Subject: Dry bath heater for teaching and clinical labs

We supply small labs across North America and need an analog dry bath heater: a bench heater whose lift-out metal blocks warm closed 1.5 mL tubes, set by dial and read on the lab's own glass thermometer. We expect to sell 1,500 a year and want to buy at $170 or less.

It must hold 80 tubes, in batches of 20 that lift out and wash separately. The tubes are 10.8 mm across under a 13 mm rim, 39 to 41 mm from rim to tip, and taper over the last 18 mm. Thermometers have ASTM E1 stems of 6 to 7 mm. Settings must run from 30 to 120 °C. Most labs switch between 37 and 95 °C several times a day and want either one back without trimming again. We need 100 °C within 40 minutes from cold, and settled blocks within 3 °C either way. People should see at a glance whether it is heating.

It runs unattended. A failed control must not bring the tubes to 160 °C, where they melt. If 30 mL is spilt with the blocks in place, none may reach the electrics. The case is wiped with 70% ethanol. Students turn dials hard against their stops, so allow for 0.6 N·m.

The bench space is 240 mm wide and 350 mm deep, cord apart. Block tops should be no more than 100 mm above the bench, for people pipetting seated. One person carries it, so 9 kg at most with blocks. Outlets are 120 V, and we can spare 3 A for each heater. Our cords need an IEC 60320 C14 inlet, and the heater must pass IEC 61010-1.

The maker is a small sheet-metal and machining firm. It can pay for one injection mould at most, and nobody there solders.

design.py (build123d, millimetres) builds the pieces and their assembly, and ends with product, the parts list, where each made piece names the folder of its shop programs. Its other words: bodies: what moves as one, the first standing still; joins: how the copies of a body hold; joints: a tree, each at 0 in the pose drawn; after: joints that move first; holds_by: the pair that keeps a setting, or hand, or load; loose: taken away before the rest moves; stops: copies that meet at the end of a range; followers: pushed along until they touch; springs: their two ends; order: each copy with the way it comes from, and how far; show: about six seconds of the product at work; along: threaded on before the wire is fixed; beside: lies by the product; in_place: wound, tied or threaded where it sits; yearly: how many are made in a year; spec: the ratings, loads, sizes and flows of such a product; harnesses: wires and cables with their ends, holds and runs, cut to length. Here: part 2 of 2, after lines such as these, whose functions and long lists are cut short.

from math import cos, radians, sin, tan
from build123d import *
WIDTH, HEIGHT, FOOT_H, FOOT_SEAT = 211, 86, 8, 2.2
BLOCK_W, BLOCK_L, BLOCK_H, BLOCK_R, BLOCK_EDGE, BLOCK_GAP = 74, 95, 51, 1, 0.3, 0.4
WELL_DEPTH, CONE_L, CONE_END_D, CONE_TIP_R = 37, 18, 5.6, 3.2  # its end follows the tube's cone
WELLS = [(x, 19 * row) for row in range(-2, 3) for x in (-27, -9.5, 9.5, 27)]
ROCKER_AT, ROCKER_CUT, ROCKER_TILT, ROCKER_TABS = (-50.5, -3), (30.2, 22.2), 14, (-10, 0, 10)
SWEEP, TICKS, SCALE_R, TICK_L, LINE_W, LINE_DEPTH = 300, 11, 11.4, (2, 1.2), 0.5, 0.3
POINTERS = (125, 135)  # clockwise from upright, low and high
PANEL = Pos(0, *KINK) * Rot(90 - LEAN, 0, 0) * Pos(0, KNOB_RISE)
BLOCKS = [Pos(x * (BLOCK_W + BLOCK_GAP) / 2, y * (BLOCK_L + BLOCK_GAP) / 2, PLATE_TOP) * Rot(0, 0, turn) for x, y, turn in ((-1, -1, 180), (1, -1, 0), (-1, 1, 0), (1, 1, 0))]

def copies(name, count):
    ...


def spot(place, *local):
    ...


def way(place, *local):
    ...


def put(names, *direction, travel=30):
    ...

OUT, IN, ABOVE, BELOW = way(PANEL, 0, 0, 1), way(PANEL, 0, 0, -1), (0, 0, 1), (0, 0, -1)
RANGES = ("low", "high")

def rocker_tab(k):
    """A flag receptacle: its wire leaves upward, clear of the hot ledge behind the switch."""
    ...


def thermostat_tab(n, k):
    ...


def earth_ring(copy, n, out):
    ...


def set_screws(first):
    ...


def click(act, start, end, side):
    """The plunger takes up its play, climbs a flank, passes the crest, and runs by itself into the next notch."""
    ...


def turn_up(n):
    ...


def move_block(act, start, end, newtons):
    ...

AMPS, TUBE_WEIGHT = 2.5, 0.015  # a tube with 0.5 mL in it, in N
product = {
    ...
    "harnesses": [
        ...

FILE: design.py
        {"name": "Low feed", "after": "Mains inlet-1", "ends": {"switch": rocker_tab(2), "thermostat": thermostat_tab(0, 0)},
         "runs": [["switch", 70, [-20, -111, 71], "thermostat"]], "wires": [["LOW", "switch.1", "thermostat.1", "AWG18 silicone blue", AMPS]]},
        {"name": "High feed", "after": "Mains inlet-1", "ends": {"switch": rocker_tab(0), "thermostat": thermostat_tab(1, 1)},
         "runs": [["switch", 145, [-56, -132, 70], [-20, -132, 76], [45, -128, 77], "thermostat"]], "wires": [["HIGH", "switch.1", "thermostat.1", "AWG18 silicone orange", AMPS]]},
        {"name": "Well bond", "after": "Toothed washer-3", "ends": {"well": earth_ring("Heater plate-1", 2, [1, 0, 0]), "chassis": earth_ring("Earth stud-2", 1, [0.4, 1, 0])},
         "runs": [["well", 60, [85, -108, 33], "chassis"]], "wires": [["PE", "well.1", "chassis.1", "AWG18 silicone green-yellow"]]},
    ],
    "order": [
        {"put": ["Chassis-1"]},
        {"put": copies("Foot nut", 4)[:2], "path": [[0, 0, 5], [0, 40, 80]]}, {"put": copies("Foot nut", 4)[2:], "path": [[0, 0, 5], [0, -20, 80]]},
        put(copies("Earth stud", 2), *BELOW), {"put": ["Tie mount-3"], "path": [[0, 0, 5], [0, 20, 80]]},
        put(["Cover nut-1", "Cover nut-2", *copies("Tie mount", 2)], 1, 0, 0, travel=10), put(["Cover nut-3", "Cover nut-4"], -1, 0, 0, travel=10),
        put(copies("Foot", 4), *BELOW), put(copies("Foot screw", 4), *BELOW),
        put("Overlay-1", *OUT), put(["Switch housing-1", "Switch rocker-1", "Switch plunger-1", "Switch spring-1", "Heat lamp-1"], *OUT, travel=40),
        {"put": copies("Panel bush", 2), "path": [way(PANEL, 0, 0, -10), [0, 40, 0], [0, 0, 60]]}, put(copies("Bush washer", 2), *OUT), put(copies("Bush nut", 2), *OUT),
        put("Floor insulation-1", *ABOVE, travel=20), put(copies("Spacer", 4), *ABOVE, travel=90),
        {"group": "well", "steps": [
            {"put": ["Heater plate-1"]}, {"group": "wall", "steps": [{"put": ["Well wall-1"]}, put("Well wall-2", -1, 0, 0)]}, put("@wall", *ABOVE),
            {"put": ["Well seal-1"], "in_place": "poured"},
            put("Heater-1", *BELOW), put("Backing plate-1", *BELOW), put(copies("Clamp washer", 4), *BELOW), put(copies("Clamp screw", 4), *BELOW),
            put("Thermal cut-out-1", *ABOVE), put(copies("Cut-out washer", 2), *ABOVE), put(copies("Cut-out screw", 2), *ABOVE),
            *[put([f"{name} thermostat-1", f"{name} shaft-1"], *OUT) for name in ("Low", "High")],
            put(copies("Thermostat washer", 4), *OUT), put(copies("Thermostat screw", 4), *OUT), put(copies("Coupler", 2), *OUT), *set_screws(1)]},
        {"put": ["@well"], "path": [[0, 18.5, 0], [0, 0, 80]]},
        *[put(copies(name, 4), *BELOW) for name in ("Plate washer", "Plate spring washer", "Plate screw")],
        put(copies("Spindle", 2), *OUT, travel=40), *set_screws(3),
        put(copies("Toothed washer", 3), *ABOVE), put(["Earth washer-2", "Earth washer-3"], *ABOVE), put(["Earth nut-2", "Earth screw-1"], *ABOVE),
        put(copies("Side insulation", 2), *ABOVE, travel=80), put(["End insulation-1", "Front insulation-1"], *ABOVE, travel=80),
        put("Mains inlet-1", 0, 1, 0, travel=40), put("Earth washer-1", *ABOVE), put("Earth nut-1", *ABOVE),
        put(copies("Lip seal", 2), *ABOVE),
        {"group": "cover", "steps": [{"put": ["Cover-1"]}, put("Rim gasket-1", *BELOW, travel=80)]}, put("@cover", *ABOVE, travel=90),
        *[step for name in ("Cover washer", "Cover screw") for step in (put(copies(name, 4)[:2], -1, 0, 0), put(copies(name, 4)[2:], 1, 0, 0))],
        put(copies("Knob", 2), *OUT), put([*copies("Block", 4), "Block lifter-1"], *ABOVE, travel=60),
    ],
    "show": [
        {"move": {"range": -ROCKER_TILT, "low knob": -SWEEP / 2 - POINTERS[0], "high knob": -SWEEP / 2 - POINTERS[1], "lift 2": 55}, "seconds": 1.5},
        {"move": {"lift 2": 0}, "seconds": 1},
        {"move": {"range": -2 * ROCKER_TILT}, "seconds": 0.5},
        {"move": {"low knob": 0}, "light": True, "seconds": 1.5},
        {"move": {"range": 0}, "seconds": 0.5},
        {"move": {"high knob": 0}, "light": True, "seconds": 1.5},
    ],
    "spec": {
        "size": [218, 317, HEIGHT], "grams": 7500, "volts": 120, "watts": 300, "hot": {"Heater-1": 180},
        "range_c": [25, 130], "wetted": [], "meets": ["water", "ethanol"],
        "mates": [["Block-1", "tube 1.5 hole"]],
        "loads": [{"joint": f"{name} knob", "newton_metres": 0.6} for name in RANGES],
        "acts": [
            move_block("lower a block into the well", 55, 0, -8),
            {"act": "tube into hole", "mate": "tube 1.5", "from": WELL_DEPTH, "to": 0, "at": spot(BLOCKS[1], *WELLS[0], BLOCK_H), "hold": "Block-2", "by": ["weight"], "curve": [[WELL_DEPTH, -TUBE_WEIGHT], [0, -TUBE_WEIGHT]], "source": "worked"},
            click("key press: off to low", -ROCKER_TILT, -2 * ROCKER_TILT, -1), turn_up(1), click("key press: low to off", -2 * ROCKER_TILT, -ROCKER_TILT, 1),
            click("key press: off to high", -ROCKER_TILT, 0, 1), turn_up(2),
            {"act": "tube from hole", "mate": "tube 1.5", "from": 0, "to": WELL_DEPTH, "at": spot(BLOCKS[1], *WELLS[0], BLOCK_H), "hold": "Block-2", "by": ["weight"], "curve": [[0, TUBE_WEIGHT], [WELL_DEPTH, TUBE_WEIGHT]], "source": "worked"},
            click("key press: high to off", 0, -ROCKER_TILT, -1),
            move_block("lift", 0, 55, 8),  # the hand holds the block lifter, screwed in at this place
        ],
    },
}
